We build automation for foundries and welding shops, where castings and weld seams are still ground by hand and both people and even results are hard to get.
Please design a floor-standing six-axis grinding robot arm with a force-controlled grinding head, to work in a fenced cell.

1. Reach: at least 1.7 m from the column's axis to the centre of the wrist, over 150° to either side.
2. Payload: 25 kg at the tool flange, grinding head included.
3. Pace: a quarter turn about the column in 1.5 s, fully stretched and loaded.
4. Grinding: our stock 100 mm discs on 10 mm shanks, with at least 1 kW at the disc. The disc must press with a set force of up to 100 N in any attitude, and follow 15 mm of surface error.
5. Tool flange to ISO 9409-1-80-6-M8, so that customers can fit other tools.
6. It stands on the four M16 anchors of our cells, on a 360 mm square, and weighs no more than 270 kg, because the floors are old.
7. Abrasive dust must stay out of joints, head and connections.
8. The separate cabinet supplies motor power, 24 V and air at 6 bar. Its lines arrive at one side of the foot.
9. When power fails the arm must hold its place, and know its position when power returns. A runaway about the column at full speed must be stopped mechanically before the fence.
10. Cables that flex as the column turns must be replaceable with the robot standing. The grinding head must come off closed, with hand tools.
11. Volume is 300 a year, at a middle price.
12. We have machining, sheet metal, welding, moulding, coating and assembly shops, and buy castings, forgings, extrusions, drives, pneumatics and electronics from the trade.

The designer's answer:

**What a stretched arm asks of the joints**

I set the shoulder 210 mm ahead of the column's axis, the elbow 860 mm from the shoulder, and the wrist 770 mm along a forearm that is offset by 215 mm. Stretched, that reaches 210 + 860 + √(770² + 215²) = 1,870 mm.

My mass estimates are 30 kg for the lower arm, 35 kg for the elbow with its drives, 14 kg for forearm and fork, and 7 kg for the wrist. With 25 kg held 195 mm ahead of the flange, the shoulder carries 9.81 × (30×0.43 + 35×0.96 + 14×1.48 + 7×1.71 + 25×1.99) ≈ 1,270 N m. The elbow carries about 460 N m in the same way. Inertia about the column is about 250 kg m².

**A plain serial arm, with iron low down and aluminium beyond the shoulder**

A parallel linkage could keep the elbow's motor and reducer down at the shoulder. They weigh 18.7 kg, so it would save 18.7 × 9.81 × 0.86 = 158 N m. The shoulder drive has that to spare, and the linkage would add joints to seal against dust. I leave it out.

Base and turret are ductile iron: they stand near the column's axis, where weight costs little torque. From the shoulder outward the castings are A356-T6, since every 10 kg at the elbow costs the shoulder 84 N m.

The lower arm hangs beside the turret's single cheek. The waist twists it, so it is a closed box, about 123 by 96 mm at its narrowest, with 9 mm walls. At 1,300 N m the shear is 1,300,000 / (2 × 114 × 87 × 9) = 7 MPa. An open channel of the same size would see about 170 MPa, beyond the alloy's yield in shear.

**Six drives against their loads**

Output torque is the lesser of the reducer's rating and motor torque × ratio × efficiency.

- Waist: 9.55 × 161 × 0.85 ≈ 1,300 N m. On 250 kg m² that gives 5.2 rad/s², and a quarter turn in about 1.1 s at up to 160°/s, before the rotor's inertia is added.
- Shoulder: 11.5 × 161 × 0.85 ≈ 1,570 N m against 1,270.
- Elbow: its reducer limits it to 600 N m against 460.
- Bend: 87 N m. The disc's force line is 343 mm from the axis, so 100 N asks 34 N m. The 12 kg head, centred about 0.30 m out, asks 35 and the wrist 5, together about 74.
- Roll: 118 N m, against the same 74 with the wrist bent square.
- Flange: 1.27 × 80 × 0.7 = 71 N m. The disc's force line crosses this axis, so pressing adds at most 100 × 0.05 = 5 N m, when only the rim touches. The disc's friction, 30 N at up to 0.22 m from the axis, adds at most 7. The bend axis can see up to the same 12 N m on top.

The three main axes have cycloidal reducers, whose main bearings carry the links. The wrist axes have strain wave units with crossed roller bearings. All six motors have brakes and absolute encoders.

**Lines across a turning waist**

A hollow waist reducer would let the cables up the middle, but its motor would have to stand to one side. With the motor on the axis, its side is already only 25 mm from the lower arm when that leans back. I keep it there with a solid reducer, and roll the cables round the base's pedestal in an energy chain. Twelve 8 mm lines lie in four lanes and three layers. The tightest loop has a 77.5 mm radius, 9.7 cable diameters.

The chain's lines end in plugs under the lid of the turret's cable box, and the chain comes out through a 200 by 136 mm window in the base's side. Two 19 mm lines go on inside the lower arm. The wrist's lines pass through the hollow roll reducer in a guide tube with a 28 mm bore, and twist in the forearm.

**Motors in the wrist**

Motors at the elbow with concentric shafts would make a lighter wrist. Each 400 W motor weighs only 1.7 kg, though, so carrying two of them costs the elbow about 25 N m. That is cheaper than shafts and bevel gears with their backlash. One motor lies across the fork and drives the bend reducer by a toothed belt; the other sits in the wrist body, in line with the flange reducer.

**A light slide does the pressing**

If the whole stretched arm turned to follow the surface, the disc would feel about 250 / 2.2² − 13 = 39 kg behind it with the 12 kg head, plus the rotor's share. Instead the spindle rides on a slide of about 9 kg, on two miniature rails. A spring would change its force with travel; an air cylinder with two proportional valves doesn't have to. Its 25 mm bore gives 295 N at 6 bar, while pressing upward at 100 N asks 100 + 88 = 188 N. The slide travels 20 mm in the middle of a 30 mm stroke, so the piston never meets a cover. An accelerometer lets the board take out the slide's weight.

The bought spindle gives 1.3 kW at up to 6,000 rpm, or 31 m/s at the disc's rim. With a friction of 0.3, 100 N takes about 940 W.

**Stops for a runaway**

The three main axes have polyurethane sleeves on 24 mm steel bushes, which meet cast lugs or bosses 2° beyond the working range. The waist's peak torque puts 3,180 / 0.164 = 19 kN on its stop. A runaway is worse: ½ × 250 × 2.79² ≈ 970 J, plus the rotor's energy. The sleeve, the flexing arm and the bending bush must share that, so the waist's lug stands on a rib that runs down to the base's floor.

**What 300 a year pays for**

Large hollow shapes are sand cast round cores, with 3 mm of stock where they are milled. Die-casting tools wouldn't pay at this volume. Flat covers and the cable bracket are laser-cut sheet, round pieces are turned, and the head's closed box is screwed together from milled plates. Reducers, motors, belts, seals, rails, valves, spindle and connectors are bought.

**Building and servicing it**

The turret is built with both its drives and lowered onto the base, and the waist reducer's output is bolted to it from below. The arm follows, then the elbow as a unit, forearm and fork, wrist body, and axis 6 as a module. Lines are pulled in plugs first, and split glands close round them.

The head is built and tested on the bench. Six M6 screws and one plug release it from an adapter that stays on the robot. There are 20 mm over the screw heads for a stub key.

**Verdicts**

1. Reach: met, 1,870 mm, over ±165°.
2. Payload: met at rest by the drives' torque, if the load's centre is no more than about 195 mm ahead of the flange; there the bend axis needs 25 × 9.81 × 0.334 + 5 = 87 N m, all it has, and beyond that it is overloaded. Swinging the load there takes peak torque. The moment ratings of the reducers' bearings are to be confirmed.
3. Quarter turn: about 1.1 s plus the rotor's share; to be tested.
4. Disc size and power: met, 10 mm ER25 collet and 1.3 kW. Travel: met, 20 mm. Steadiness of the force: to be tested. Set force: not shown yet. At 100 N the bend drive has only 87 − 74 − 12 = 1 N m to spare, so the head's 12 kg must be confirmed on the scales; a heavier one needs a larger bend drive.
5. Flange: met, six M8 on an 80 mm circle and a 100 mm pilot.
6. Anchors: met in position, 18 mm holes on a 360 mm square; their pull on the old floors is to be worked out. Mass: about 240 kg by estimate; to be weighed.
7. Dust: to be tested. The gap under the slide has only a felt frame, not a bellows; if dust passes, it must get one.
8. Supply: met, through two connectors on the base's side.
9. Holding: to be confirmed on the brakes' data sheets; the shoulder's must hold 1,270 / 161 ≈ 8 N m. The head's slide has no brake: when power or air fails it can drop by its 20 mm of travel and pinch a hand. So the manual warns of this, and says to shut off the air and let the slide sink onto its stop before reaching in at the disc. The hazard stays open until the cylinder gets a rod lock, which isn't in the model yet. Position: kept by a battery, and for about 13 minutes by a capacitor while the cell is changed; to be tested. Runaway: not shown; how sleeve, bush and arm share its energy must be worked out, and then tested.
10. Cables and head: met by the layout, through the base's window and by six screws; to be tried on the first robot.
11. Price: not costed; that takes quotes for castings and bought parts.
12. Shops: met; beyond machining, sheet metal, coating and assembly, everything is bought.

Still open: shoulder and elbow stops take 24 and 11 kN at their drives' peak torque, and their cast seats must be calculated for it. A crash at full speed damages those castings, so they need stronger seats or softer buffers. The large reducer's sizes and the accelerometer's axis must be confirmed on data sheets. The force board's regulator runs near 100 °C by estimate, and needs a better heat path. The turret's skirt may hide a shrinkage void, so the first castings are sectioned; if there is one, the mould needs another feeder.

design.py (build123d, millimetres) builds the pieces and their assembly, and ends with product, the parts list, where each made piece names the folder of its shop programs. Its other words: bodies: what moves as one, the first standing still; joins: how the copies of a body hold; joints: a tree, each at 0 in the pose drawn; stops: copies that meet at the end of a range; couples: gears, screws, belts and cables; cables: drawn only; order: each copy with the way it comes from, and how far; show: about six seconds of the product at work; stands: false if it is held, hung or bolted down; mounted: what a wall, door or bench holds; yearly: how many are made in a year; spec: the ratings, loads, sizes and flows of such a product; drives: what moves each axis; tools: tool points with their payload. Part 1 of 5:

FILE: design.py
"""Six-axis grinding robot, 25 kg, with a force-controlled grinding head."""

import math
from functools import cache
from typing import NamedTuple

from build123d import *


# ---------------------------------------------------------------- axes and pose
SHOULDER_X, SHOULDER_Z = -210, 425  # axis 2 from axis 1 and the floor
ARM_LENGTH = 860  # axis 2 to axis 3
ELBOW_OFFSET = 215  # axis 3 to axis 4
FOREARM_LENGTH = 770  # axis 3 to axis 5, along axis 4
FLANGE_Z = 139  # axis 5 to the tool face
LEAN, RISE, BEND, TWIST = 21.5, 13.5, 46, 13  # lower arm back, forearm up, wrist down, flange round
WAIST_RANGE, SHOULDER_RANGE, ELBOW_RANGE = (-165, 165), (-145, 80), (-80, 85)  # from the zero marks: arm upright, forearm square to it
OVERRUN = 2  # from the end of a range to its buffered stop

ARM = Pos(SHOULDER_X, 0, SHOULDER_Z) * Rot(0, LEAN, 0)
ELBOW = ARM * Pos(0, 0, ARM_LENGTH) * Rot(0, RISE - LEAN, 0)
FORK = ELBOW * Pos(-FOREARM_LENGTH, 0, ELBOW_OFFSET)
WRIST = FORK * Rot(0, -BEND, 0)
NOSE = WRIST * Plane((0, 0, 0), (0, 0, -1), (-1, 0, 0)).location  # z along axis 6
TOOL = NOSE * Rot(0, 0, TWIST)  # x toward the disc

DRAFT = math.tan(math.radians(1.3))
STOCK = 3  # on cast faces that are machined
PLAY, LARGE_PLAY = 0.03, 0.1  # off the diameter of a spigot, and of one in a milled seat over 100 across
BREAK, CAST_BREAK = 0.3, 0.5  # off a sharp edge, and off one between a machined face and the cast skin
PRESS, FLOAT = 0.012, 0.02  # a thin bearing is tight on its shaft, and slides in its seat
BUFFER_D, BUFFER_HIGH, BUFFER_BUSH, BUFFER_SUNK, BUFFER_BOSS = 40, 20, 24, 30, 42  # stops of axes 1 to 3: a polyurethane sleeve on a steel bush that is sunk in a cast boss
ARM_LINE, MOTOR_LINE, WRIST_LINE, HEAD_CORD, CHAIN_LINE, TAIL = 19, 14, 8, 12, 8, 5  # cable diameters; a tail is one circuit's cores beyond the end of a jacket
SOCKET_FLANGE, SOCKET_HOLE, SOCKET_BACK = (140, 43), (108, 35), 18  # heavy-duty connectors of size 24B, with six modules each


class Thread(NamedTuple):
    pitch: float
    clearance: float
    head: float
    key: float
    sunk: float


METRIC = {
    3: Thread(0.5, 3.4, 5.5, 2.5, 6),
    4: Thread(0.7, 4.5, 7, 3, 8),
    5: Thread(0.8, 5.5, 8.5, 4, 10),
    6: Thread(1, 6.6, 10, 5, 12),
    8: Thread(1.25, 9, 13, 6, 16),
    10: Thread(1.5, 11, 16, 8, 20),
    12: Thread(1.75, 13.5, 18, 10, 20),
}
FLAT_WASHERS = {5: (5.3, 10, 1), 6: (6.4, 12, 1.6), 10: (10.5, 20, 2), 12: (13, 24, 2.5)}  # ISO 7089: bore, outside, thickness
POINT = math.tan(math.radians(20))  # of a 140 degree drill


# ---------------------------------------------------------------- outlines and solids
def polar(r, degrees):
    return r * math.cos(math.radians(degrees)), r * math.sin(math.radians(degrees))


def ring_of(d, count, start=0):
    return [polar(d / 2, start + 360 * k / count) for k in range(count)]


def grid(xs, ys):
    return [(x, y) for x in xs for y in ys]


def moved(spots, x, y):
    return [(x + u, y + v) for u, v in spots]


def mirrored(spots):
    return [(x, -y) for x, y in spots]


def upright(spots):
    return [(y, x) for x, y in spots]


def disc(d, x=0, y=0):
    return [(x, y, d / 2)]


def oblong(x0, x1, y0, y1, r):
    return [(x1 - r, y0 + r, r), (x1 - r, y1 - r, r), (x0 + r, y1 - r, r), (x0 + r, y0 + r, r)]


def centred(wide, high, r, x=0, y=0):
    return oblong(x - wide / 2, x + wide / 2, y - high / 2, y + high / 2, r)


def rounded(corners):
    """The circles that round a polygon's corners (x, y, radius), anticlockwise; a hollow corner's radius comes out negative."""
    circles = []
    for before, (x, y, r), after in zip(corners[-1:] + corners, corners, corners[1:] + corners):
        a, b = Vector(before[0] - x, before[1] - y).normalized(), Vector(after[0] - x, after[1] - y).normalized()
        centre = Vector(x, y) + (a + b).normalized() * (r / math.sin(math.radians(a.get_angle(b)) / 2))
        circles.append((centre.X, centre.Y, r if b.cross(a).Z > 0 else -r))
    return circles


def shrunk(outline, by):
    return [(x, y, r - by) for x, y, r in outline]


def drafted(half, x0, x1):
    """A face across the parting at x = 0, which narrows by the draft to both ends."""
    return rounded([(x, side * (half - DRAFT * abs(x)), 1 if x else 8) for side in (-1, 1) for x in (x1, 0, x0)[::side]])


def arcs(outline, inset=0):
    """An outline is a band laid anticlockwise round circles (x, y, r). Gives each arc: centre, radius, and the outward direction at both ends."""
    pairs = zip(outline, outline[1:] + outline)
    out = [math.degrees(math.atan2(v - y, u - x) - math.acos((r - s) / math.hypot(u - x, v - y))) for (x, y, r), (u, v, s) in pairs]
    return [(x, y, r - inset, a, a + (b - a) % 360 - 360 * (r < 0)) for (x, y, r), a, b in zip(outline, out[-1:] + out, out)]


def wire(outline, at=Plane.XY, inset=0):
    if len(outline) == 1:
        x, y, r = outline[0]
        return Wire.make_circle(r - inset, shifted(at, x, y))
    spans = [[at.from_local_coords(Vector(x, y) + Vector(polar(r, t))) for t in (a, (a + b) / 2, b)] for x, y, r, a, b in arcs(outline, inset)]
    return Wire([e for s, t in zip(spans, spans[1:] + spans) for e in (Edge.make_three_point_arc(*s), Edge.make_line(s[2], t[0]))])


def sketch(outline, at=Plane.XY, inset=0):
    return Face(wire(outline, at, inset))


def prism(outline, at, height, inset=0):
    return Solid.extrude(sketch(outline, at, inset), at.z_dir * height)


def turned(profile, at=Plane.XY):
    """A solid of revolution about the plane's z, from (radius, z) corners."""
    section = Face(Wire.make_polygon([at.from_local_coords((r, 0, z)) for r, z in profile]))
    return Solid.revolve(section, 360, Axis(at.origin, at.z_dir))


def turned_smooth(side, at=Plane.XY):
    """A solid of revolution from (radius, z, blend) corners, with square ends."""
    with BuildPart() as body:
        with BuildSketch(Plane.XZ) as half:
            Polygon((0, side[0][1]), *[(r, z) for r, z, _ in side], (0, side[-1][1]), align=None)
            for r, z, blend in side[1:-1]:
                fillet(half.vertices().sort_by_distance((r, z, 0))[0], blend)
        revolve(axis=Axis.Z)
    return at.location * body.part


def steps(*rows):
    """Corners of a stepped shaft or bore, from (diameter, z from, z to)."""
    return [(d / 2, z) for d, *ends in rows for z in ends]


def shaft(*rows, bore=0, at=Plane.XY):
    return turned([(bore / 2, rows[0][1]), *steps(*rows), (bore / 2, rows[-1][2])], at)


def shifted(at, x, y, z=0):
    return Plane(at.from_local_coords((x, y, z)), at.x_dir, at.z_dir)


def flipped(at, z=0):
    return Plane(at.from_local_coords((0, 0, z)), at.x_dir, -at.z_dir)


def near(y, x=0, z=0):
    """A face that looks toward -y; its x and y are the link's x and z."""
    return Plane((x, y, z), (1, 0, 0), (0, -1, 0))


def far(y, x=0, z=0):
    """A face that looks toward +y; its x and y are the link's x and -z."""
    return Plane((x, y, z), (1, 0, 0), (0, 1, 0))


def level(z, x=0, y=0):
    return Plane((x, y, z))


def slab(outline, y0, y1, parting=0, edges=(0, 0), inset=0, draft=DRAFT):
    """A side outline from y0 to y1, drafted away from the parting, with its two rims rounded."""
    ys = [y0, parting, y1] if y0 < parting < y1 else [y0, y1]
    widest = min(max(parting, y0), y1)
    solid = Solid.make_loft([wire(outline, near(y), inset + draft * abs(y - widest)) for y in ys], ruled=True)
    for y, r in zip((y0, y1), edges):
        if r:
            solid = solid.fillet(r, [e for e in solid.edges() if abs((e @ 0.3).Y - y) < 1e-4 and abs((e @ 0.7).Y - y) < 1e-4])
    return solid


def drafted_ends(z0, z1, at=Plane.XY, size=300):
    """What lies between z0 and z1 of a plane, and less by the draft to both sides along its x."""
    corners = [(x, z + way * DRAFT * abs(x)) for z, way in ((z0, 1), (z1, -1)) for x in (-way * size, 0, way * size)]
    return Solid.extrude(Face(Wire.make_polygon([at.from_local_coords((x, -size, z)) for x, z in corners])), at.y_dir * 2 * size)


def blended(a, b, r):
    """Two bodies joined, with a fillet where they meet."""
    both = a.fuse(b)
    return both.fillet(r, list(new_edges(a, b, combined=both)))


# ---------------------------------------------------------------- machined features; each plane's z points out of the metal
class Facing(NamedTuple):
    """An open flat face."""
    name: str
    at: Plane
    outline: list
    stock: float = STOCK

    def cutters(self):
        return [prism(self.outline, self.at, self.stock + 1)]


class Pocket(NamedTuple):
    name: str
    at: Plane
    outline: list
    depth: float

    def cutters(self):
        return [prism(self.outline, self.at, -self.depth)]


class Bore(NamedTuple):
    """A round seat with a flat floor. lead: its chamfer; cored: the hole that is there already."""
    name: str
    at: Plane
    d: float
    depth: float
    lead: float = 0
    cored: float = 0

    def cutters(self):
        mouth = [(self.d / 2 + self.lead, 0), (self.d / 2, -self.lead)] if self.lead else [(self.d / 2, 0)]
        return [turned([(0, 0), *mouth, (self.d / 2, -self.depth), (0, -self.depth)], self.at)]


class Groove(NamedTuple):
    """For an O-ring (bore, cord) in a flat face, which squeezes it by 23%."""
    name: str
    at: Plane
    ring: tuple
    wide: float = 2
    depth: float = 1.15

    def cutters(self):
        return [shaft((self.ring[0] + 2 * self.wide, -self.depth, 0), bore=self.ring[0], at=self.at)]


class Holes(NamedTuple):
    """Drilled holes. sunk: diameter and depth of a counterbore."""
    name: str
    at: Plane
    spots: list
    d: float
    depth: float
    sunk: tuple = ()
    reamed: bool = False

    def cutters(self):
        rows = [(self.sunk[0], 0, -self.sunk[1]), (self.d, -self.sunk[1], -self.depth)] if self.sunk else [(self.d, 0, -self.depth)]
        if self.reamed:
            rows.append((self.d - 0.2, -self.depth, -self.depth - 1))
        profile = [(0, 0), *steps(*rows), (0, rows[-1][2] - rows[-1][0] / 2 * POINT)]
        return [turned(profile, shifted(self.at, *spot)) for spot in self.spots]


class SpotFaces(NamedTuple):
    """Flat seats for screw heads, sunk into a slope."""
    name: str
    at: Plane
    spots: list
    d: float
    depth: float

    def cutters(self):
        return [prism(disc(self.d, *spot), self.at, -self.depth) for spot in self.spots]


class Tapped(NamedTuple):
    """Threaded holes; the tap drill goes three pitches further, or to drilled."""
    name: str
    at: Plane
    spots: list
    m: float
    depth: float
    fine: float = 0
    drilled: float = 0

    @property
    def pitch(self):
        return self.fine or METRIC[self.m].pitch

    @property
    def core(self):
        return round(self.m - self.pitch + 0.01, 1), self.drilled or self.depth + 3 * self.pitch

    def cutters(self):
        d, deep = self.core
        profile = [(0, 0), *steps((self.m, 0, -self.depth), (d, -self.depth, -deep)), (0, -deep - d / 2 * POINT)]
        return [turned(profile, shifted(self.at, *spot)) for spot in self.spots]

    def threads(self):
        ends = [[list(self.at.from_local_coords((*spot, z))) for z in (0, -self.depth)] for spot in self.spots]
        return [{"male": False, "d": self.m, "pitch": self.pitch, "from": a, "to": b} for a, b in ends]


class Break(NamedTuple):
    """A 45 degree break round a machined face, whose outlines may overlap. spare: stretches where metal stands in the cutter's way."""
    name: str
    at: Plane
    outlines: list
    spare: list = []
    size: float = CAST_BREAK

    def cutters(self):
        low = self.size + 0.5
        stays = [Solid.make_loft([wire(outline, self.at.offset(z), self.size + z) for z in (-low - 0.5, 0.2)], ruled=True) for outline in self.outlines]
        stays += [prism(outline, self.at.offset(1), -low - 2) for outline in self.spare]
        return [solid for outline in self.outlines for solid in prism(outline, self.at.offset(-low), low + 0.1, -0.4).cut(*stays).solids()]


class Mouth(NamedTuple):
    """A 45 degree break round openings."""
    name: str
    at: Plane
    outlines: list
    size: float = BREAK

    def cutters(self):
        return [Solid.make_loft([wire(outline, self.at.offset(z), -self.size - z) for z in (-self.size - 0.2, 0.1)], ruled=True) for outline in self.outlines]


def dowel_slot(name, at, spot, d, depth):
    """The pilot centres the piece and the dowel only clocks it, so its hole is drawn out 0.5 toward the axis and away."""
    r, angle = math.hypot(*spot), math.degrees(math.atan2(spot[1], spot[0]))
    return Pocket(name, at, [(*polar(r + out, angle), (d + PLAY) / 2) for out in (-0.5, 0.5)], depth)


def screw_holes(name, at, spots, m, depth, sunk=0):
    return Holes(name, at, spots, METRIC[m].clearance, depth, (METRIC[m].sunk, sunk) if sunk else ())


def zero_notch(at, r, degrees=0):
    """Half of a joint's zero mark: at zero, a 4 mm gauge lies in the notches of both links."""
    return Pocket("zero notch", at, [(*polar(r + out, degrees), 2) for out in (2, 12)], 5)


def buffer_seat(at):
    """The bore takes the blow; the screw only keeps the bush in it."""
    return [Bore("buffer bush H7", at, BUFFER_BUSH, BUFFER_SUNK, 0.5), Tapped("buffer screw", at.offset(-BUFFER_SUNK), [(0, 0)], 6, 12)]


def buffer_angle(r):
    """Half of the angle that a buffer takes up at r from its joint's axis."""
    return math.degrees(math.asin(BUFFER_D / 2 / r))


def cut(*features):
    """Takes the features out of the part that is being built."""
    for feature in features:
        add(feature.cutters(), mode=Mode.SUBTRACT)


# ---------------------------------------------------------------- drive sizes
class Cycloid(NamedTuple):
    """A two-stage cycloidal reducer. z = 0 is its flange's seat, +z the output side."""
    flange: float
    thick: float
    body: float
    rear: float
    length: float
    circle: float
    m: int
    count: int
    carrier: float
    out_circle: float
    out_m: int
    out_count: int

    @property
    def case_spots(self):
        return ring_of(self.circle, self.count, 180 / self.count)

    @property
    def out_spots(self):
        return ring_of(self.out_circle, self.out_count, 180 / self.out_count)


class Servo(NamedTuple):
    """An AC servo motor. z = 0 is its flange face, +z the shaft, +x the side with the plugs."""
    side: float
    flange: float
    pilot: float
    pilot_high: float
    circle: float
    m: int
    hole: float
    shaft: float
    shaft_long: float
    key: tuple  # width, length, middle
    stator: float
    brake: float
    length: float

    @property
    def spots(self):
        return ring_of(self.circle, 4, 45)


DA45 = Cycloid(221, 22, 186, 18, 62, 204, 10, 16, 160, 128, 12, 12)
RV60 = Cycloid(183, 18, 152, 15, 55, 168, 8, 16, 130, 102, 10, 9)
SERVO_3000 = Servo(130, 14, 110, 5, 145, 8, 9, 22, 55, (6, 32, 31), 128, 180, 225)
SERVO_3000_LONG = SERVO_3000._replace(stator=151, brake=203, length=248)  # the same power at 2500 rpm
SERVO_2000 = SERVO_3000._replace(stator=105, brake=157, length=202)
SERVO_750 = Servo(80, 8, 70, 3, 90, 5, 7, 19, 35, (6, 14, 17), 81, 119, 136)
SERVO_400 = Servo(60, 7, 50, 3, 70, 4, 4.5, 14, 30, (5, 12, 22), 64, 96, 115)
MOTOR_GAP = 59  # motor flange to reducer seat, axes 1 to 3
GEAR_HUB, SEAL_D, SEAL_WIDE, PILOT_DEEP = 40, 62, 7, 7
CARRIER_WEB, CARRIER_PILOT = 18, 5
SOCKET_SPOTS = grid((-65, 65), (-16, 16))
CARRIER_DOWEL, NIPPLE_AT = (35, 0), (0, -75)  # a grease gun's 15 mm coupler clears the motor
WAIST_SEAT_Z, ARM_SEAT_Y = 240, 111
DRIVE_1 = Plane((0, 0, WAIST_SEAT_Z), (0, -1, 0), (0, 0, -1))
DRIVE_2 = far(ARM_SEAT_Y - DA45.length, SHOULDER_X, SHOULDER_Z)
DRIVE_3 = Plane((0, ARM_SEAT_Y - RV60.length, 0), (0, 0, -1), (0, 1, 0))  # in the elbow


def reducer_seat(name, at, rv):
    return [
        Bore(f"{name} reducer pilot H7", at, rv.body, rv.rear + 4, 1, rv.body - 4 * STOCK),
        Tapped(f"{name} reducer screws", at, rv.case_spots, rv.m, 20),
    ]


def motor_seat(name, at):
    face, servo = flipped(at, -MOTOR_GAP), SERVO_3000
    return [
        Bore(f"{name} motor pilot H7", face, servo.pilot, PILOT_DEEP, 0.5),
        Bore(f"{name} input gear passage", face.offset(-PILOT_DEEP), GEAR_HUB + 8, 26),
        Bore(f"{name} seal seat H8", face.offset(-PILOT_DEEP), SEAL_D, SEAL_WIDE, 0.5, GEAR_HUB + 8),
        Tapped(f"{name} motor screws", face, servo.spots, servo.m, 18),
        Tapped(f"{name} grease way", face, [(NIPPLE_AT[0], -NIPPLE_AT[1])], 10, 8, fine=1, drilled=41),
    ]


def gear_room(at, rv, mouth):
    """The cast hollow behind a reducer, out to z = mouth."""
    r, floor = rv.body / 2 - STOCK, -rv.rear - 4
    return turned([(0, mouth), (r + DRAFT * mouth, mouth), (r - 1, floor), (60, floor), (54, -34), (0, -34)], at)


def carrier_seat(name, at, rv):
    """at: the carrier's face, looking at the carrier."""
    spots = [(x, -y) for x, y in rv.out_spots]
    return [
        Bore(f"{name} carrier pilot H7", at.offset(CARRIER_PILOT), rv.carrier, CARRIER_PILOT, 1),
        screw_holes(f"{name} carrier screws", at, spots, rv.out_m, CARRIER_WEB + 5),
        dowel_slot(f"slot for the {name} dowel", at, CARRIER_DOWEL, 8, 11),
        Tapped(f"{name} grease drain", at, [(0, 0)], 10, CARRIER_WEB + 5, fine=1),
    ]


# ---------------------------------------------------------------- base
BASE_HIGH, FOOT_HALF, FOOT_HIGH, FOOT_CORNER = 208, 217, 25, 30
BASE_ROWS = [(FOOT_HIGH, 216, FOOT_CORNER), (40, 214, 74), (62, 210.5, 134), (90, 206.5, 169), (125, 203.5, 187), (165, 201.5, 195), (BASE_HIGH + STOCK, 200, 198)]  # z, half width, corner
BASE_ROOM_ROWS = [(16, 200, 150), (60, 198, 150), (110, 193, 168), (160, 190, 184), (BASE_HIGH + 30, 187, 186)]
ANCHORS, ANCHOR_HOLE, ANCHOR_POCKET, ANCHOR_SEAT = grid((-180, 180), (-180, 180)), 18, 38, 30  # for M16 anchors
PEDESTAL_TOP = WAIST_SEAT_Z - DA45.length
PANEL_Y, PANEL_Z, PANEL_WIDE, PANEL_HIGH, PANEL_THICK = 218, 104, 232, 168, 4
PANEL = far(PANEL_Y, 0, PANEL_Z)
PANEL_WINDOW, PANEL_SPOTS = (200, 136), grid((-108, 0, 108), (-76, 76))  # the energy chain comes out through the window
PAD_HALF, PAD_TOP = PANEL_WIDE / 2 + 7, PANEL_Z + PANEL_HIGH / 2 + 3
PAD_FACE = rounded([(side * (PAD_HALF - less), PANEL_Z - z, r) for side in (1, -1) for less, z, r in ((5.4, PAD_TOP, 1), (2.2, PAD_TOP / 2, 80), (0, 0, 1))[::side]])
BASE_EARTH = (70, 93)  # on the pad, for the cabinet's earth lead
DRAIN_TUBE, DRAIN_END = 8, 232  # brings the waist's old grease out from under the bolted base
DRAIN_GRIP, DRAIN_CAP_OUT = 16, 23  # a tube stands this deep in its cap, past collet and seal; the arm's two caps begin this far from their covers
WAIST_SEAL_D, WAIST_SEAL_DEEP, WAIST_ZERO = 390, 4, -15
WAIST_BUFFER_R = 164  # the buffer hangs under the far side of the turret, and the lug stands inside the near wall
WAIST_LUG_HALF = 180 - WAIST_RANGE[1] - OVERRUN - buffer_angle(WAIST_BUFFER_R)
WAIST_LUG_R, WAIST_LUG_TOP, WAIST_SHELF = 155.5, BASE_HIGH - WAIST_SEAL_DEEP - 1, (14, 166, 187)  # the lug is a tooth on a shelf: half angle, bottom, top
WAIST_RIB_R = 180  # a rib carries the shelf down to the floor, and slopes back to this radius, clear of the chain's trough
WAIST_LUG = rounded([(*polar(r, -90 + side * WAIST_LUG_HALF), 3) for r, side in ((WAIST_LUG_R, -1), (205, -1), (205, 1), (WAIST_LUG_R, 1))])
WAIST_LUG_FOOT, WAIST_RIB_FOOT = [
    rounded([(*polar(r, -90 + a), 3) for r, a in ((inner, -WAIST_LUG_HALF - 3), (205, -WAIST_SHELF[0]), (205, WAIST_SHELF[0]), (inner, WAIST_LUG_HALF + 3))]) for inner in (WAIST_LUG_R - 0.5, WAIST_RIB_R)]
WELL_FLOOR, TROUGH_SPOTS = BASE_ROOM_ROWS[0][0], [polar(164, a) for a in (10, -60, -170)]
# The waist's energy chain rolls round the pedestal with twelve lines, in four lanes and three layers
CHAIN_LANES, CHAIN_LOW, CHAIN_HIGH = (118, 127, 136, 145), (25, 34, 43), (216, 207, 198)  # their tightest loop has 77.5 mm, 9.7 diameters
CHAIN_START, CHAIN_BEND, CHAIN_END = 45, -118, -30  # its anchor behind the window, its loop, and its driver under the turret
CHAIN_R, CHAIN_HALF, CHAIN_FOOT, CHAIN_SPOTS = sum(CHAIN_LANES) / 4, 19.5, 6, grid([160], (-12, 12))  # the screws of both ends stand outside the lines
ANCHOR_SPOTS = [polar(math.hypot(x, y), CHAIN_START + math.degrees(math.atan2(y, x))) for x, y in CHAIN_SPOTS]


def square_loft(rows):
    return Solid.make_loft([wire(oblong(-half, half, -half, half, r), level(z)) for z, half, r in rows])


@cache
def base_skin():
    _, half, r = BASE_ROWS[0]
    pad = [(-STOCK, PANEL_Y + 6, PAD_HALF), (PAD_TOP, PANEL_Y + 2, PAD_HALF - 4)]
    with BuildPart() as skin:
        loft([sketch(oblong(-w, w, -w, w, r + w - half), level(z)) for z, w in ((-STOCK, FOOT_HALF), (FOOT_HIGH, half))], ruled=True)
        add(square_loft(BASE_ROWS))
        loft([sketch(oblong(-w, w, 120, y, 6), level(z)) for z, y, w in pad], ruled=True)  # connector pad
    return skin.part


@cache
def base_rooms():
    """The cable well round the pedestal, and the hollow under it."""
    top, web = PEDESTAL_TOP + CARRIER_PILOT + STOCK, PEDESTAL_TOP - CARRIER_WEB - STOCK
    with BuildPart() as well:
        add(square_loft(BASE_ROOM_ROWS))
        wide, high = PANEL_WINDOW[0] / 2 + 6, PANEL_WINDOW[1] + 12
        add(prism(oblong(-wide, wide, 120, PANEL_Y - 12, 8), level(PANEL_Z - high / 2), high))
        add(turned([(0, 10), (116, 10), (104, 22), (100, 34), (91, top), (0, top)]), mode=Mode.SUBTRACT)
        _, bottom, shelf = WAIST_SHELF
        add(prism(WAIST_LUG, level(shelf), WAIST_LUG_TOP - shelf), mode=Mode.SUBTRACT)
        loft([sketch(WAIST_RIB_FOOT, level(WELL_FLOOR)), sketch(WAIST_LUG_FOOT, level(bottom)), sketch(WAIST_LUG_FOOT, level(shelf))], ruled=True, mode=Mode.SUBTRACT)
    return well.part, turned([(0, -30), (98, -30), (97, 0), (89.5, 8), (89, 20), (80, web - 4), (76, web), (0, web)])  # its mouth flares, so that the pedestal's foot is no heavier than the floor


ANCHOR_POCKETS = SpotFaces("anchor pockets", level(95), ANCHORS, ANCHOR_POCKET, 95 - ANCHOR_SEAT)
BASE_UNDER = [
    Facing("floor face", flipped(level(0)), oblong(-226, 226, -226, 226, 5), 6),
    SpotFaces("screw seats in the pedestal", flipped(level(PEDESTAL_TOP - CARRIER_WEB - STOCK - 1)), [(0, 0), *DA45.out_spots], 22, STOCK + 1),
    Pocket("channel for the drain tube", flipped(level(0)), [(0, -80, DRAIN_TUBE / 2 + 1.5), (0, -DRAIN_END, DRAIN_TUBE / 2 + 1.5)], DRAIN_TUBE + 2),
    Tapped("trough and anchor screws", flipped(level(0)), mirrored(TROUGH_SPOTS + ANCHOR_SPOTS), 6, WELL_FLOOR + 2, drilled=WELL_FLOOR + 4),
    Break("floor face", flipped(level(0)), [shrunk(centred(2 * FOOT_HALF, 2 * FOOT_HALF, FOOT_CORNER + 1), 0.1), oblong(-PAD_HALF, PAD_HALF, -PANEL_Y, -120, 1)]),
]
BASE_TOP = [
    Facing("top rim", level(BASE_HIGH), disc(420)),
    Bore("seat of the waist seal", level(BASE_HIGH), WAIST_SEAL_D, WAIST_SEAL_DEEP, 0.5, 366),
    zero_notch(level(BASE_HIGH), 197.5, WAIST_ZERO),
    Facing("pedestal", level(PEDESTAL_TOP + CARRIER_PILOT), disc(186)),
    *carrier_seat("waist", flipped(DRIVE_1, DA45.length), DA45),
    ANCHOR_POCKETS,
    Holes("anchor holes", level(ANCHOR_SEAT), ANCHORS, ANCHOR_HOLE, ANCHOR_SEAT + 0.3),
    Break("top rim", level(BASE_HIGH), [centred(2 * half, 2 * half, corner) for _, half, corner in BASE_ROWS[-1:]]),
]
BASE_BACK = [
    Facing("connector pad", PANEL, oblong(-130, 130, -95, 110, 5), 6.5),
    Pocket("connector window", PANEL, centred(*PANEL_WINDOW, 12), 13),
    Tapped("connector plate screws", PANEL, PANEL_SPOTS, 5, 8),
    Tapped("earth screw", PANEL, [BASE_EARTH], 5, 9),
    Break("connector pad", PANEL, [PAD_FACE], [centred(2 * FOOT_HALF, 2 * FOOT_HIGH, 1, 0, PANEL_Z)]),
]


def make_base():
    with BuildPart() as base:
        add(base_skin())
        add(list(base_rooms()), mode=Mode.SUBTRACT)
        cut(*BASE_UNDER, *BASE_TOP, *BASE_BACK)
        chamfer([rim for rim in base.edges().filter_by(GeomType.BSPLINE) if rim.is_closed], CAST_BREAK)  # round the anchor pockets
    return base.part


# ---------------------------------------------------------------- turret, about the waist axis at floor level
TURRET_Z, TURRET_R, CHEEK_Y, HUB_R, RECESS_R = BASE_HIGH + 2, 202, -100, 114, 101
TURRET_ROWS = [  # z; then the front and the rear of the section: end, near side, far side, corner
    (218, (-199, -196, 196, 195), (198, -197, 197, 196)), (232, (-215, -150, 142, 140), (195, -176, 174, 171)), (250, (-244, -118, 106, 92), (192, -152, 146, 143)),
    (274, (-284, -106, 90, 62), (188, -129, 117, 114)), (305, (-330, -102, 85, 44), (184, -112, 95, 93)), (345, (-375, -100.5, 84, 34), (180, -104, 86, 84)),
    (400, (-400, -100, 84, 30), (178, -101, 84.5, 82)), (470, (-400, -100, 84, 30), (177, -100, 84, 81)), (550, (-400, -100, 84, 30), (176, -100, 84, 81))]
TURRET_SIDE = [(SHOULDER_X, SHOULDER_Z, HUB_R), (-158, 205, 20), (200, 205, 20), (195, 291, 20), (246, 762, -450)]
TURRET_ROOM_SIDE = rounded([(-182, 195, 5), (198, 195, 5), (198, 303, 5), (117, 319, 8), (117, 286, 5), (-99, 286, 8), (-99, 400, 5), (-300, 400, 5), (-300, 375, 5), (-182, 226.5, 5)])
VALLEY = oblong(-89, 108, WAIST_SEAT_Z + MOTOR_GAP + 1, 520, 12)
ARM_SWEEP = [(SHOULDER_X, SHOULDER_Z, 165), (-40, 300, -28), (100, 375, 30), (100, 560, 30)]  # what the lower arm needs free
BOX_TILT = 33
CABLE_BOX = Plane((228, 0, 322), (0, 1, 0), (polar(1, BOX_TILT)[0], 0, polar(1, BOX_TILT)[1]))  # the lid's seat
BOX_HALF, BOX_DEEP, BOX_WALL, GLAND_M, ARM_GLAND_M = 55, 100, 8, 40, 32
BOX_SPOTS = grid((-46, 46), (-46, 46))
BRANCH_GLAND = Plane(CABLE_BOX.from_local_coords((-BOX_HALF, 0, -28)), (0, 0, 1), (0, -1, 0))
ARM_GLANDS = [Plane(CABLE_BOX.from_local_coords((BOX_HALF, v, -deep)), CABLE_BOX.z_dir, (0, 1, 0)) for v, deep in ((-19, 24), (24, 26))]
LIFT_PAD_Y, LIFT_PAD, LIFT_SPOTS = 190, oblong(-49, 49, 216, 262, 8), [(-30, 0), (30, 0)]
LIFT_Z, LIFT_FACE_LOW = 241, 19.5  # the holes' height; this far under them the face runs out in the skirt and leaves no ridge
BRACKET_SEAT, BRACKET_SPOTS = near(-110, 32, 337), [(-17.5, 0), (17.5, 0)]
BRACKET_BOSS, BRACKET_BOSS_HIGH = [(-18, 0, 9), (18, 0, 9)], 14
EYE_SEAT = level(SHOULDER_Z + HUB_R - 2, SHOULDER_X, 8)
MOTOR_1_FACE, MOTOR_2_Y = flipped(DRIVE_1, -MOTOR_GAP), DRIVE_2.origin.Y - MOTOR_GAP
CHAIN_SEAT = Plane((0, 0, WAIST_SEAT_Z), (*polar(1, CHAIN_END), 0), (0, 0, -1))
JUNCTION_Z, JUNCTION_XS, JUNCTION_YS, JUNCTION_SPOTS = 258, (126, 141, 156, 171), (-26, 0, 26), [(126, 51), (148, 51)]  # the chain's lines end in plugs under the box's lid
JUNCTION_SEAT = flipped(level(JUNCTION_Z))
WAIST_BUFFER_SEAT = flipped(level(TURRET_Z, 0, WAIST_BUFFER_R))
SKIRT_Y, SHOULDER_BUFFER = 74, (132, 111)  # the face of the arm's stop pad, and radius and angle of the buffer on it
LUG_BACK_ANGLE, LUG_FRONT_ANGLE = [SHOULDER_BUFFER[1] - lean - side * (OVERRUN + buffer_angle(SHOULDER_BUFFER[0])) for lean, side in zip(SHOULDER_RANGE[::-1], (1, -1))]
SHOULDER_LUGS = [  # corners about axis 2, and the y where each begins
    ([polar(105, LUG_BACK_ANGLE), (105, -10), (127.5, -10), polar(137, LUG_BACK_ANGLE)], 0),
    ([polar(r, LUG_FRONT_ANGLE + a) for r, a in ((110, 0), (148, 0), (148, 20), (110, 20))], 45)]


def turret_loft(rows, wall=0):
    """The bell that flows from the round skirt into the cheek."""
    def section(z, front, rear):
        (x0, v0, v1, a), (x1, y0, y1, b) = front, rear
        nose = min(x0 + a + (1.5 if z < WAIST_SEAT_Z else 2.5) * wall, -4)  # the wall is no heavier at the skirt than above it
        return wire([(x1 - b, y0 + b, b), (x1 - b, y1 - b, b), (nose, v1 - a, a), (nose, v0 + a, a)], level(z - wall), wall)
    return Solid.make_loft([section(*row) for row in rows])


def arm_sweep(wall=0):
    return slab(ARM_SWEEP, DRIVE_2.origin.Y + STOCK - wall, 250, 250, (6, 0), -wall - 5)


@cache
def shoulder_lugs():
    """What the arm's buffer meets at both ends of its swing."""
    root = SKIRT_Y - BUFFER_HIGH
    free = turned([(0, root - 2), (119, root - 2), (119.6, SKIRT_Y), (0, SKIRT_Y)], far(0, SHOULDER_X, SHOULDER_Z))
    return [slab(rounded([(SHOULDER_X + x, SHOULDER_Z + z, 2) for x, z in corners]), y, SKIRT_Y - 3, inset=DRAFT * (y - root)).cut(free) for corners, y in SHOULDER_LUGS]


@cache
def turret_body():
    bell, side = turret_loft(TURRET_ROWS), slab(TURRET_SIDE, -215, 215)
    body = bell & side
    return body.fillet(4, [edge for edge in new_edges(bell, side, combined=body) if (edge @ 0.5).Z > TURRET_ROWS[0][0] + 1])


@cache
def cable_box_skin():
    corners = [CABLE_BOX.from_local_coords((0, v, w)) for v, w in ((-BOX_HALF, STOCK + 1), (BOX_HALF, STOCK + 1), (BOX_HALF, -BOX_DEEP), (-BOX_HALF, -BOX_DEEP))]
    return slab(rounded([(p.X, p.Z, 3) for p in corners]), -BOX_HALF - 2, BOX_HALF + 2)


@cache
def turret_skin():
    hub = far(0, SHOULDER_X, SHOULDER_Z)
    with BuildPart() as skin:
        add(turret_body())
        add(turned([(0, TURRET_Z - 5), (TURRET_R - 2, TURRET_Z - 2), (TURRET_R, TURRET_Z + 2), (TURRET_R, 219), (TURRET_R - 3, 222), (150, 229), (0, 229)]))
        add(arm_sweep(), mode=Mode.SUBTRACT)
        add(shoulder_lugs())
        floor = MOTOR_2_Y - STOCK
        add(turned([(0, floor), (RECESS_R - 5, floor), (RECESS_R - 1, floor - 4), (RECESS_R + 2, -130), (0, -130)], hub), mode=Mode.SUBTRACT)
        add(gear_room(DRIVE_2, DA45, 10), mode=Mode.SUBTRACT)
        add(cable_box_skin())
        add(slab(LIFT_PAD, -LIFT_PAD_Y - 2, -120, edges=(2, 0)))  # pads for the fork-lift brackets
        add(slab(LIFT_PAD, 120, LIFT_PAD_Y + 2, edges=(0, 2)))
        x, y, z = BRACKET_SEAT.origin
        add(slab([(x + u, z + v, r) for u, v, r in BRACKET_BOSS], y - 2, y + BRACKET_BOSS_HIGH))
        add(slab(oblong(176, 199, 212, 224, 3), -66, -36, edges=(2, 0)))  # zero mark
    return skin.part


@cache
def turret_rooms():
    """The hollow under the bell with the cable box, and the valley between the ribs."""
    seat = WAIST_SEAT_Z - STOCK
    with BuildPart() as under:
        add(turret_loft(TURRET_ROWS[:7], 8))
        add(prism(TURRET_ROOM_SIDE, near(220), 440), mode=Mode.INTERSECT)
        add(shaft((383, 195, 213)))
        add(arm_sweep(9), mode=Mode.SUBTRACT)
        add(shaft((2 * HUB_R - 2, -150, 150), at=far(0, SHOULDER_X, SHOULDER_Z)), mode=Mode.SUBTRACT)
        add(turned([(0, seat), (114, seat), (114, 268), (96, 280), (96, 300), (0, 300)]), mode=Mode.SUBTRACT)
        add(prism(oblong(105, 190, -24, 24, 8), CHAIN_SEAT.offset(STOCK), -22), mode=Mode.SUBTRACT)  # ear for the energy chain
        half = BUFFER_BOSS / 2
        add(prism(oblong(-half, half, -40, half, half - 1), WAIST_BUFFER_SEAT.offset(STOCK), -60), mode=Mode.SUBTRACT)  # boss for the buffer
        add(gear_room(DRIVE_1, DA45, 10))
        half = BOX_HALF - BOX_WALL
        loft([sketch(centred(2 * half, 2 * half, r), CABLE_BOX.offset(z)) for r, z in ((17, 10), (8, BOX_WALL - BOX_DEEP))], ruled=True)  # its corners are thick only at the lid's screws
        add(prism(oblong(85, 157, -150, -43, 6), JUNCTION_SEAT.offset(STOCK), -20), mode=Mode.SUBTRACT)  # shelf for the junction plate
    return under.part, slab(VALLEY, -86, 70, edges=(6, 6)).cut(shoulder_lugs()[0])


def lift_pad_breaks(at):
    """Down to where the skirt stands out under the pad, and round its open holes."""
    return [Break("lift pad", at, [shrunk(LIFT_PAD, DRAFT * (LIFT_PAD_Y - 120))], [oblong(-60, 60, 200, 228, 1)]),
            Mouth("lift bracket hole", at, [disc(10, x, LIFT_Z) for x, _ in LIFT_SPOTS], CAST_BREAK)]


TURRET_UNDER = [
    Facing("skirt", flipped(level(TURRET_Z)), disc(2 * TURRET_R + 20), 6),
    Facing("waist reducer seat", DRIVE_1, disc(234)),
    *reducer_seat("waist", DRIVE_1, DA45),
    Pocket("chain seat", CHAIN_SEAT.offset(STOCK), oblong(109, 172, -27, 27, 11), STOCK),
    Tapped("chain screws", CHAIN_SEAT, CHAIN_SPOTS, 6, 12),
    Pocket("junction seat", JUNCTION_SEAT.offset(STOCK), oblong(115, 161, -62, -34, 8.5), STOCK),
    Tapped("junction screws", JUNCTION_SEAT, mirrored(JUNCTION_SPOTS), 5, 10),
    Bore("buffer seat", WAIST_BUFFER_SEAT.offset(STOCK), BUFFER_BOSS + 6, STOCK),
    *buffer_seat(WAIST_BUFFER_SEAT),
    zero_notch(flipped(level(TURRET_Z)), 197.5, -WAIST_ZERO),
    Break("skirt", flipped(level(TURRET_Z)), [disc(2 * TURRET_R - 2)]),
]
TURRET_TOP = [
    Pocket("waist motor seat", MOTOR_1_FACE.offset(5), oblong(-67.5, 67.5, -66.5, 85, 21), 5),
    *motor_seat("waist", DRIVE_1),
    Bore("eye bolt seat", EYE_SEAT.offset(3), 28, 3),
    Tapped("eye bolt", EYE_SEAT, [(0, 0)], 10, 20),
]
TURRET_NEAR = [
    Bore("shoulder motor seat", flipped(DRIVE_2, -MOTOR_GAP - STOCK - 1), 180, STOCK + 1, 1 + CAST_BREAK),
    *motor_seat("shoulder", DRIVE_2),
    Facing("lift pad", near(-LIFT_PAD_Y, 0, LIFT_Z), oblong(-54, 54, -LIFT_FACE_LOW, 26, 4.5), TURRET_R - LIFT_PAD_Y),
    Tapped("lift bracket holes", near(-LIFT_PAD_Y, 0, LIFT_Z), LIFT_SPOTS, 10, 16),
    Facing("bracket boss", BRACKET_SEAT, oblong(-30, 30, -10, 10, 9)),
    Tapped("bracket screws", BRACKET_SEAT, BRACKET_SPOTS, 5, 10),
    Bore("gland seat", BRANCH_GLAND.offset(3), 52, 3),
    Bore("gland hole, which passes a motor's plug beside the other line", BRANCH_GLAND, GLAND_M + 0.3, BOX_WALL + 1),
    *lift_pad_breaks(near(-LIFT_PAD_Y)),
    Break("bracket boss", BRACKET_SEAT, [shrunk(BRACKET_BOSS, DRAFT * BRACKET_BOSS_HIGH)]),
]
TURRET_FAR = [
    Bore("shoulder reducer seat", DRIVE_2.offset(STOCK + 1), 236, STOCK + 1, cored=170),
    *reducer_seat("shoulder", DRIVE_2, DA45),
    Facing("lift pad", far(LIFT_PAD_Y, 0, LIFT_Z), oblong(-54, 54, -26, LIFT_FACE_LOW, 4.5), TURRET_R - LIFT_PAD_Y),
    Tapped("lift bracket holes", far(LIFT_PAD_Y, 0, LIFT_Z), LIFT_SPOTS, 10, 16),
    *[Bore("gland seat", at.offset(3), 43, 3) for at in ARM_GLANDS],
    *[Tapped("gland", at, [(0, 0)], ARM_GLAND_M, 20, fine=1.5) for at in ARM_GLANDS],
    zero_notch(DRIVE_2, 110.5, 180),
    *lift_pad_breaks(Plane((0, LIFT_PAD_Y, 0), (-1, 0, 0), (0, 1, 0))),
    Break("free side of the hub", DRIVE_2, [shrunk([(x - SHOULDER_X, SHOULDER_Z - z, r) for x, z, r in TURRET_SIDE[::-1]], DRAFT * DRIVE_2.origin.Y)], [disc(2000, *polar(1016, 50))]),
]
TURRET_REAR = [
    Facing("lid seat", CABLE_BOX, oblong(-62, 62, -62, 62, 2), STOCK + 1),
    Tapped("lid screws", CABLE_BOX, BOX_SPOTS, 5, 10),
    Break("lid seat", CABLE_BOX, [drafted(BOX_HALF, -BOX_HALF - 2, BOX_HALF + 2)]),
]


def make_turret():
    with BuildPart() as turret:
        add(turret_skin())
        for room in turret_rooms():
            add(room, mode=Mode.SUBTRACT)
        cut(*TURRET_UNDER, *TURRET_TOP, *TURRET_NEAR, *TURRET_FAR, *TURRET_REAR)
    return turret.part


# ---------------------------------------------------------------- lower arm, about axis 2, z toward axis 3
ARM_SIDE = [(0, 0, 119), (609.5, 120, -500), (-2891, 330, 3000), (0, ARM_LENGTH, 92), (-819, 500, -800), (-671, 385, -650)]
ARM_NEAR, ARM_FAR, ARM_PARTING, ARM_WALL, ARM_EDGE = 90, 186, 138, 9, 11
SKIRT_R, CAP_Y, ELBOW_ZERO = 120.3, 198, -12
ARM_BOSSES, ARM_BOSS_D = [(-25, 716), (71, 737)], 26
STOP_PAD = rounded([(-52, 98, 3), (27, 108, 4), (30, 121, 5), (47, 137, 8), (-5, 151, 110), (-66, 134, 8)])
STOP_PAD_HOLE = (-3, 131)
ARM_HUBS = [(0, DA45, 160, 176), (ARM_LENGTH, RV60, 128, 144)]  # z, reducer, opening and screw circle of its cap
WINDOW_X, WINDOW_Z, WINDOW_D, WINDOW_RIM = 44, 450, 56, 18  # the core's middle print: round and thick-rimmed, since the waist twists this box
WINDOW_SPOTS = ring_of(WINDOW_D + WINDOW_RIM, 4)


def arm_hub(z):
    return near(ARM_SEAT_Y, 0, z)


def arm_boss(at):
    """A stop for the elbow's buffers, blended into the arm's face."""
    r, high, blend = ARM_BOSS_D / 2, ARM_NEAR - SKIRT_Y + 3, 4
    with BuildPart() as boss:
        with BuildSketch(Plane.XZ) as half:
            Polygon((0, -2), (r + blend + 1, -2), (r + blend + 1, 0), (r - 0.5, 0), (r - 1, high), (0, high), align=None)
            for corner, radius in (((r - 0.5, 0), blend), ((r - 1, high), 2)):
                fillet(half.vertices().sort_by_distance((*corner, 0))[0], radius)
        revolve(axis=Axis.Z)
    return at.location * boss.part


@cache
def arm_skin():
    with BuildPart() as skin:
        add(slab(ARM_SIDE, ARM_NEAR, ARM_FAR, ARM_PARTING, (ARM_EDGE, ARM_EDGE)))
        add(turned([(0, SKIRT_Y - 2), (118.6, SKIRT_Y - 2), (SKIRT_R, ARM_PARTING), (119.6, 160), (0, 160)], far(0)))  # skirt round the reducer's screws
        add(slab(STOP_PAD, SKIRT_Y - 3, ARM_NEAR + 12, ARM_PARTING))
        add(slab(disc(BUFFER_BOSS + 3, *polar(*SHOULDER_BUFFER)), SKIRT_Y - 3, ARM_NEAR + 14, ARM_PARTING))
        for x, z in ARM_BOSSES:
            add(arm_boss(near(ARM_NEAR, x, z)))
        for z, _, _, circle in ARM_HUBS:
            add(slab(disc(circle + 18, 0, z), ARM_FAR - 4, CAP_Y + STOCK, ARM_PARTING))
        add(slab(disc(WINDOW_D + 2 * WINDOW_RIM, WINDOW_X, WINDOW_Z), ARM_FAR - 4, CAP_Y + STOCK, ARM_PARTING))
        for z, rv, _, _ in ARM_HUBS:
            r, floor = rv.body / 2 + 4, CARRIER_PILOT + STOCK
            add(turned([(0, floor), (r - 2, floor), (r, floor + 2), (r + 1.5, 50), (0, 50)], arm_hub(z)), mode=Mode.SUBTRACT)
    return skin.part


@cache
def arm_room():
    web = ARM_SEAT_Y + CARRIER_WEB + STOCK
    with BuildPart() as room:
        add(slab(ARM_SIDE, ARM_NEAR + ARM_WALL, ARM_FAR - ARM_WALL, ARM_PARTING, (6, 6), ARM_WALL))
        for z, rv, opening, _ in ARM_HUBS:
            r = rv.body / 2 + 22
            add(turned([(0, 80), (r + 6, 80), (r, web - 6), (r - 6, web), (0, web)], far(0, 0, z)), mode=Mode.SUBTRACT)
            add(slab(disc(opening + 1, 0, z), ARM_FAR - 20, CAP_Y + 30, ARM_PARTING))
        add(slab(disc(WINDOW_D, WINDOW_X, WINDOW_Z), ARM_FAR - 20, CAP_Y + 30, ARM_PARTING))
        add(slab(disc(BUFFER_BOSS, *polar(*SHOULDER_BUFFER)), ARM_NEAR, SKIRT_Y + BUFFER_SUNK + 21), mode=Mode.SUBTRACT)
    return room.part


WINDOW_SEAT, CAP_DRAFT = far(CAP_Y, WINDOW_X, WINDOW_Z), DRAFT * (CAP_Y - ARM_FAR + 4)
ARM_EARTH = far(ARM_SEAT_Y + CARRIER_WEB, -35)
GATE_FLAT = Facing("flat where the gate was", Plane((0, ARM_PARTING, 0.9 - SKIRT_R), (1, 0, 0), (0, 0, -1)), oblong(-38, 38, -38, 38, 1))

ARM_INSIDE = [
    Facing("skirt and stop pad", near(SKIRT_Y), [(0, 0, 124), (0, 100, 80)]),
    Bore("room for the reducer's screws", near(SKIRT_Y), 224, 10, 0.5, 190),
    Tapped("stop pad", near(SKIRT_Y), [STOP_PAD_HOLE], 6, 12),
    *buffer_seat(near(SKIRT_Y, *polar(*SHOULDER_BUFFER))),
    zero_notch(near(SKIRT_Y), 115.5, 180),
    zero_notch(near(ARM_NEAR, 0, ARM_LENGTH), 84, ELBOW_ZERO),
    *[Bore("hub floor", arm_hub(z).offset(CARRIER_PILOT + STOCK + 3), rv.body + 4, STOCK + 3) for z, rv, _, _ in ARM_HUBS],
    *carrier_seat("shoulder", arm_hub(0), DA45),
    *carrier_seat("elbow", arm_hub(ARM_LENGTH), RV60),
    Break("skirt and stop pad", near(SKIRT_Y), [disc(2 * SKIRT_R - 3.3), *[shrunk(outline, 0.65) for outline in (STOP_PAD, disc(BUFFER_BOSS + 3, *polar(*SHOULDER_BUFFER)))]]),
]
ARM_OUTSIDE = [
    *[Facing("cap seat", far(CAP_Y, 0, z), disc(circle + 22)) for z, _, _, circle in ARM_HUBS],
    Facing("window seat", WINDOW_SEAT, disc(WINDOW_D + 2 * WINDOW_RIM + 2)),
    *[Bore("screw seat", far(ARM_SEAT_Y + CARRIER_WEB + STOCK + 1, 0, z), rv.out_circle + FLAT_WASHERS[rv.out_m][1] + 2, STOCK + 1) for z, rv, _, _ in ARM_HUBS],
    *[Tapped("cap screws", far(CAP_Y, 0, z), ring_of(circle, 6), 5, 10) for z, _, _, circle in ARM_HUBS],
    Tapped("window screws", WINDOW_SEAT, WINDOW_SPOTS, 5, 10),
    Tapped("earth screw", ARM_EARTH, [(0, 0)], 5, 9),
    *[Break("cap seat", far(CAP_Y, 0, z), [shrunk(disc(circle + 18), CAP_DRAFT)]) for z, _, _, circle in ARM_HUBS],
    Break("window seat", WINDOW_SEAT, [shrunk(disc(WINDOW_D + 2 * WINDOW_RIM), CAP_DRAFT)]),
]


def make_lower_arm():
    with BuildPart() as arm:
        add(arm_skin())
        add(arm_room(), mode=Mode.SUBTRACT)
        cut(*ARM_INSIDE, *ARM_OUTSIDE, GATE_FLAT)
    return arm.part


# ---------------------------------------------------------------- belts
BELT_PITCH, BELT_WIDE, PULLEY_WIDE = 5, 9, 14  # HTD 5M


class Belt(NamedTuple):
    teeth: int
    driven: int
    driver: int

    @property
    def radii(self):
        return [n * BELT_PITCH / (2 * math.pi) for n in (self.driven, self.driver)]

    @property
    def centres(self):
        free, step = (self.teeth - (self.driven + self.driver) / 2) * BELT_PITCH, self.radii[0] - self.radii[1]
        return (free + math.sqrt(free**2 - 8 * step**2)) / 4


ROLL_BELT, BEND_BELT = Belt(98, 48, 40), Belt(78, 24, 24)

# ---------------------------------------------------------------- elbow housing, about axis 3, -x along the forearm
NECK_NEAR, NECK_FAR, ELBOW_WALL, ELBOW_HUB_R, ELBOW_RIM_Y, ELBOW_RECESS_R = -70, 52, 8, 97, -85, 89
SOCKET_WALL = 15  # the neck's far wall carries a buffer's boss beside the socket's window
NECK_SIDE = rounded([(-268, 149, 12), (-253, 60, 22), (-60, -73, 20), (55, -30, 20), (151, 55, 26), (161, 105, 9), (-127, 105, 34), (-138, 149, 9)])
NECK_ROOM_SIDE = rounded([(-258, 140, 8), (-245, 65, 14), (-80, -50, 8), (-20, 96, 8), (-135, 96, 36), (-146, 140, 8)])
LEDGE_POCKET = rounded([(103, 26, 5), (143, 60, 14), (150, 96, 6), (52, 96, 4)])
LEDGE_PADS, LEDGE_TOP = (-22, 64, 146), 111
LEDGE_SPOTS = grid(LEDGE_PADS[1:], (-50, 32))
BARREL_FRONT, BARREL_REAR, BARREL_R, ROOT_R = -298, -131, 88, 81
BARREL_SIDE = [(ROOT_R, BARREL_FRONT - 10, 0), (ROOT_R, -290, 5), (BARREL_R, -282, 5), (BARREL_R, -178, 40), (77, -140, 20), (77, BARREL_REAR + STOCK, 0)]  # radius, x, blend
MOTOR_4_X, MOTOR_4_TILT = -173, 6
MOTOR_4_SLIDE = (-3, 1)  # in, to put the belt on, and out, to tension it
MOTOR_4_AT = polar(ROLL_BELT.centres, 180 - MOTOR_4_TILT)  # y and z from axis 4
BELT_CASE = [(0, 0, 80), (*MOTOR_4_AT, 51)]
GLAND_AT, GLAND_D, GLAND_SPOTS = (-153, 65), 68, ring_of(58, 4, 45)
ROLL_SEAT_X = -275
ROLL_SEAT = Plane((ROLL_SEAT_X, 0, ELBOW_OFFSET), (0, 1, 0), (-1, 0, 0))
REAR_SEAT = Plane((BARREL_REAR, 0, ELBOW_OFFSET), (0, 1, 0), (1, 0, 0))
MOTOR_4_SEAT = Plane((MOTOR_4_X, MOTOR_4_AT[0], ELBOW_OFFSET + MOTOR_4_AT[1]), (0, 0, -1), (1, 0, 0))
REAR_SPOTS = [polar(74, a) for a in (-50, 0, 50, 100, 250)] + [tuple(Vector(MOTOR_4_AT) + Vector(polar(45, a)))[:2] for a in (102, 174, 246)]
SW32_FLANGE, SW32_THICK, SW32_BODY, SW32_DEEP, SW32_OUT, SW32_IN, SW32_BORE = 147, 11, 115, 32.5, 25, 39.5, 36  # hollow strain wave unit, size 32
SW32_SPOTS, SW32_OUT_SPOTS, SW32_IN_SPOTS = ring_of(132, 12), ring_of(72, 12), ring_of(45, 6)
SOCKET_AT = (-181, 88)
GLAND_SEAT, SOCKET_SEAT = near(NECK_NEAR - 2, *GLAND_AT), far(NECK_FAR + 2, *SOCKET_AT)
ALONG_ROLL = Plane((0, 0, ELBOW_OFFSET), (0, 1, 0), (1, 0, 0))
CABLE_WAY, CABLE_WAY_Z = (40, 18, 8), -57  # into the belt case between the pulleys, so that the belt lifts off over the lines
WAY = Plane(ALONG_ROLL.origin, (0, *polar(1, -90 - MOTOR_4_TILT)), ALONG_ROLL.z_dir)  # -y toward the roll motor
GUARD_SEAT, GUARD_SPOTS, GUARD_POST = ALONG_ROLL.offset(MOTOR_4_X + 7.5), [polar(56, a) for a in (-20, 80)], 18
ELBOW_BUFFER_Y = ARM_NEAR - 6 - BUFFER_HIGH


def elbow_buffer(boss, end, side):
    """Where a buffer stands on the housing, to meet one of the arm's bosses just past an end of the range."""
    x, z = boss[0], boss[1] - ARM_LENGTH
    r = math.hypot(x, z)
    apart = 2 * math.degrees(math.asin((BUFFER_D + ARM_BOSS_D - 1.3) / 4 / r))
    return polar(r, math.degrees(math.atan2(z, x)) + end + side * (OVERRUN + apart))


ELBOW_BUFFERS = [elbow_buffer(*each) for each in zip(ARM_BOSSES, ELBOW_RANGE, (-1, 1))]


def elbow_bosses():
    return [slab(disc(BUFFER_BOSS + 1, *at), 0, ELBOW_BUFFER_Y + STOCK) for at in ELBOW_BUFFERS]


@cache
def elbow_skin():
    front, seat, floor = BARREL_FRONT - STOCK, DRIVE_3.origin.Y + STOCK, DRIVE_3.origin.Y - MOTOR_GAP - STOCK
    barrel = turned_smooth(BARREL_SIDE, ALONG_ROLL) & drafted_ends(front - 2, 0, ALONG_ROLL)
    hub = turned([(0, ELBOW_RIM_Y), (ELBOW_HUB_R - 4, ELBOW_RIM_Y), (ELBOW_HUB_R - 2, ELBOW_RIM_Y + 2), (ELBOW_HUB_R, 0), (ELBOW_HUB_R - 1.4, seat), (0, seat)], far(0))
    with BuildPart() as skin:
        add(blended(blended(slab(NECK_SIDE, NECK_NEAR, NECK_FAR, edges=(6, 6)), barrel, 6), hub, 5))
        add(prism(BELT_CASE, ALONG_ROLL.offset(MOTOR_4_X - 8), BARREL_REAR - MOTOR_4_X + 16) & slab(oblong(MOTOR_4_X - 6, BARREL_REAR + 6, 100, 330, 6), -190, 90))
        add(slab(oblong(-224, -176, 280, 310, 3), -26, 26, edges=(2, 2)))  # pad on top
        for x in LEDGE_PADS:
            add(slab(oblong(x - 11, x + 11, 98, LEDGE_TOP + 2.5, 3), NECK_NEAR + 1.5, NECK_FAR - 1.5))
        add(slab(disc(GLAND_D + 4, *GLAND_AT), NECK_NEAR - 4, 0))
        add(slab(centred(*SOCKET_FLANGE, 4, *SOCKET_AT), 0, NECK_FAR + 2 + STOCK, inset=-2))
        add(elbow_bosses())
        add(slab(oblong(-297, -281, ELBOW_OFFSET - 8, ELBOW_OFFSET + 8, 3), -BARREL_R, BARREL_R, inset=-1.5))  # lugs of the zero marks
        add(turned([(0, floor), (ELBOW_RECESS_R - 4, floor), (ELBOW_RECESS_R - 1.5, floor - 3), (ELBOW_RECESS_R + 0.6, -95), (0, -95)], far(0)), mode=Mode.SUBTRACT)
        add(gear_room(DRIVE_3, RV60, 10), mode=Mode.SUBTRACT)
    return skin.part


@cache
def elbow_rooms():
    """Neck, barrel and belt case in one, and the pocket in the ledge."""
    bore = SW32_BODY / 2 - STOCK
    with BuildPart() as room:
        add(slab(NECK_ROOM_SIDE, NECK_NEAR + ELBOW_WALL, NECK_FAR - SOCKET_WALL, edges=(5, 5)))
        add(shaft((2 * ELBOW_HUB_R - 2, -90, 90), at=far(0)), mode=Mode.SUBTRACT)
        add(shaft((2 * BARREL_R - 2, -300, -120), at=ALONG_ROLL), mode=Mode.SUBTRACT)
        add(turned([(0, -330), (71, -330), (71, ROLL_SEAT_X - STOCK), (bore, ROLL_SEAT_X - STOCK), (bore, -256), (78, -248), (78, -190), (70, -182), (35, -182), (35, -150), (0, -150)], ALONG_ROLL))
        add(prism(oblong(-242, -196, -28, 20, 10), level(110), 50))  # cable ways
        add(prism(centred(*CABLE_WAY, 0, CABLE_WAY_Z), WAY.offset(-200), 50))
        add(prism(BELT_CASE, ALONG_ROLL.offset(MOTOR_4_X + 8), 52, 12))
        add([prism(disc(14, *spot), MOTOR_4_SEAT, 11) for spot in SERVO_750.spots], mode=Mode.SUBTRACT)  # bosses for the roll motor's screws
        add(slab(disc(46, *GLAND_AT), NECK_NEAR - 24, 0))
        add(slab(centred(*SOCKET_HOLE, 3, *SOCKET_AT), NECK_FAR - 16, NECK_FAR + 24, inset=-1.5))
        add(elbow_bosses()[0], mode=Mode.SUBTRACT)
    x = ELBOW_BUFFERS[1][0]
    rib = prism(oblong(x - 5, x + 5, 10, 104, 1), near(NECK_FAR), NECK_FAR - NECK_NEAR)
    return room.part, slab(LEDGE_POCKET, NECK_NEAR + ELBOW_WALL, NECK_FAR + 30).cut(rib, elbow_bosses()[1])


ELBOW_FAR = [
    Facing("elbow reducer seat", DRIVE_3, disc(2 * ELBOW_HUB_R + 2)),
    *reducer_seat("elbow", DRIVE_3, RV60),
    Facing("socket seat", SOCKET_SEAT, centred(SOCKET_FLANGE[0] + 10, SOCKET_FLANGE[1] + 8, 11)),
    Tapped("socket screws", SOCKET_SEAT, SOCKET_SPOTS, 4, 12),
    *[Bore("buffer seat", far(ELBOW_BUFFER_Y + STOCK, *at), BUFFER_BOSS + 2, STOCK) for at in ELBOW_BUFFERS],
    *[feature for at in ELBOW_BUFFERS for feature in buffer_seat(far(ELBOW_BUFFER_Y, *at))],
    zero_notch(far(DRIVE_3.origin.Y), 92.5, -ELBOW_ZERO),
    Break("elbow reducer seat", DRIVE_3, [shrunk(disc(2 * ELBOW_HUB_R), 1.3)]),
    *[Break("buffer boss", far(ELBOW_BUFFER_Y, *at), [shrunk(disc(BUFFER_BOSS + 1), DRAFT * ELBOW_BUFFER_Y)]) for at in ELBOW_BUFFERS],
    Break("socket seat", SOCKET_SEAT, [shrunk(centred(*SOCKET_FLANGE, 4), DRAFT * SOCKET_SEAT.origin.Y - 2)]),
]
ELBOW_NEAR = [
    Bore("elbow motor seat", flipped(DRIVE_3, -MOTOR_GAP - STOCK - 1), 170, STOCK + 1),
    *motor_seat("elbow", DRIVE_3),
    Bore("gland plate seat", GLAND_SEAT.offset(3), GLAND_D + 8, 3, cored=40),
    Tapped("gland plate screws", GLAND_SEAT, GLAND_SPOTS, 4, 12),
    Break("gland plate seat", GLAND_SEAT, [shrunk(disc(GLAND_D + 4), -DRAFT * GLAND_SEAT.origin.Y)]),
]
ELBOW_FRONT = [
    Facing("front rim", ROLL_SEAT.offset(ROLL_SEAT_X - BARREL_FRONT), disc(2 * ROOT_R + 6), STOCK + 2),
    Bore("room for the reducer's flange", ROLL_SEAT.offset(ROLL_SEAT_X - BARREL_FRONT), SW32_FLANGE + 2, ROLL_SEAT_X - BARREL_FRONT, 0.5, 105),
    Bore("roll reducer pilot H7", ROLL_SEAT, SW32_BODY, 24, 1, 105),
    Tapped("roll reducer screws", ROLL_SEAT, SW32_SPOTS, 5, 16),
    zero_notch(ROLL_SEAT.offset(ROLL_SEAT_X - BARREL_FRONT), 79),
    Facing("roll motor seat", flipped(MOTOR_4_SEAT), oblong(-72, 72, -44, 56, 1), 7),
    Tapped("roll motor screws", flipped(MOTOR_4_SEAT), SERVO_750.spots, SERVO_750.m, 13),
    Break("front rim", ROLL_SEAT.offset(ROLL_SEAT_X - BARREL_FRONT), [disc(2 * ROOT_R)]),
    Break("roll motor seat", flipped(ALONG_ROLL, MOTOR_4_X), [[(x, -y, r) for x, y, r in BELT_CASE]], [oblong(-BARREL_R - 18, BARREL_R, -BARREL_R, BARREL_R, 1)]),
]
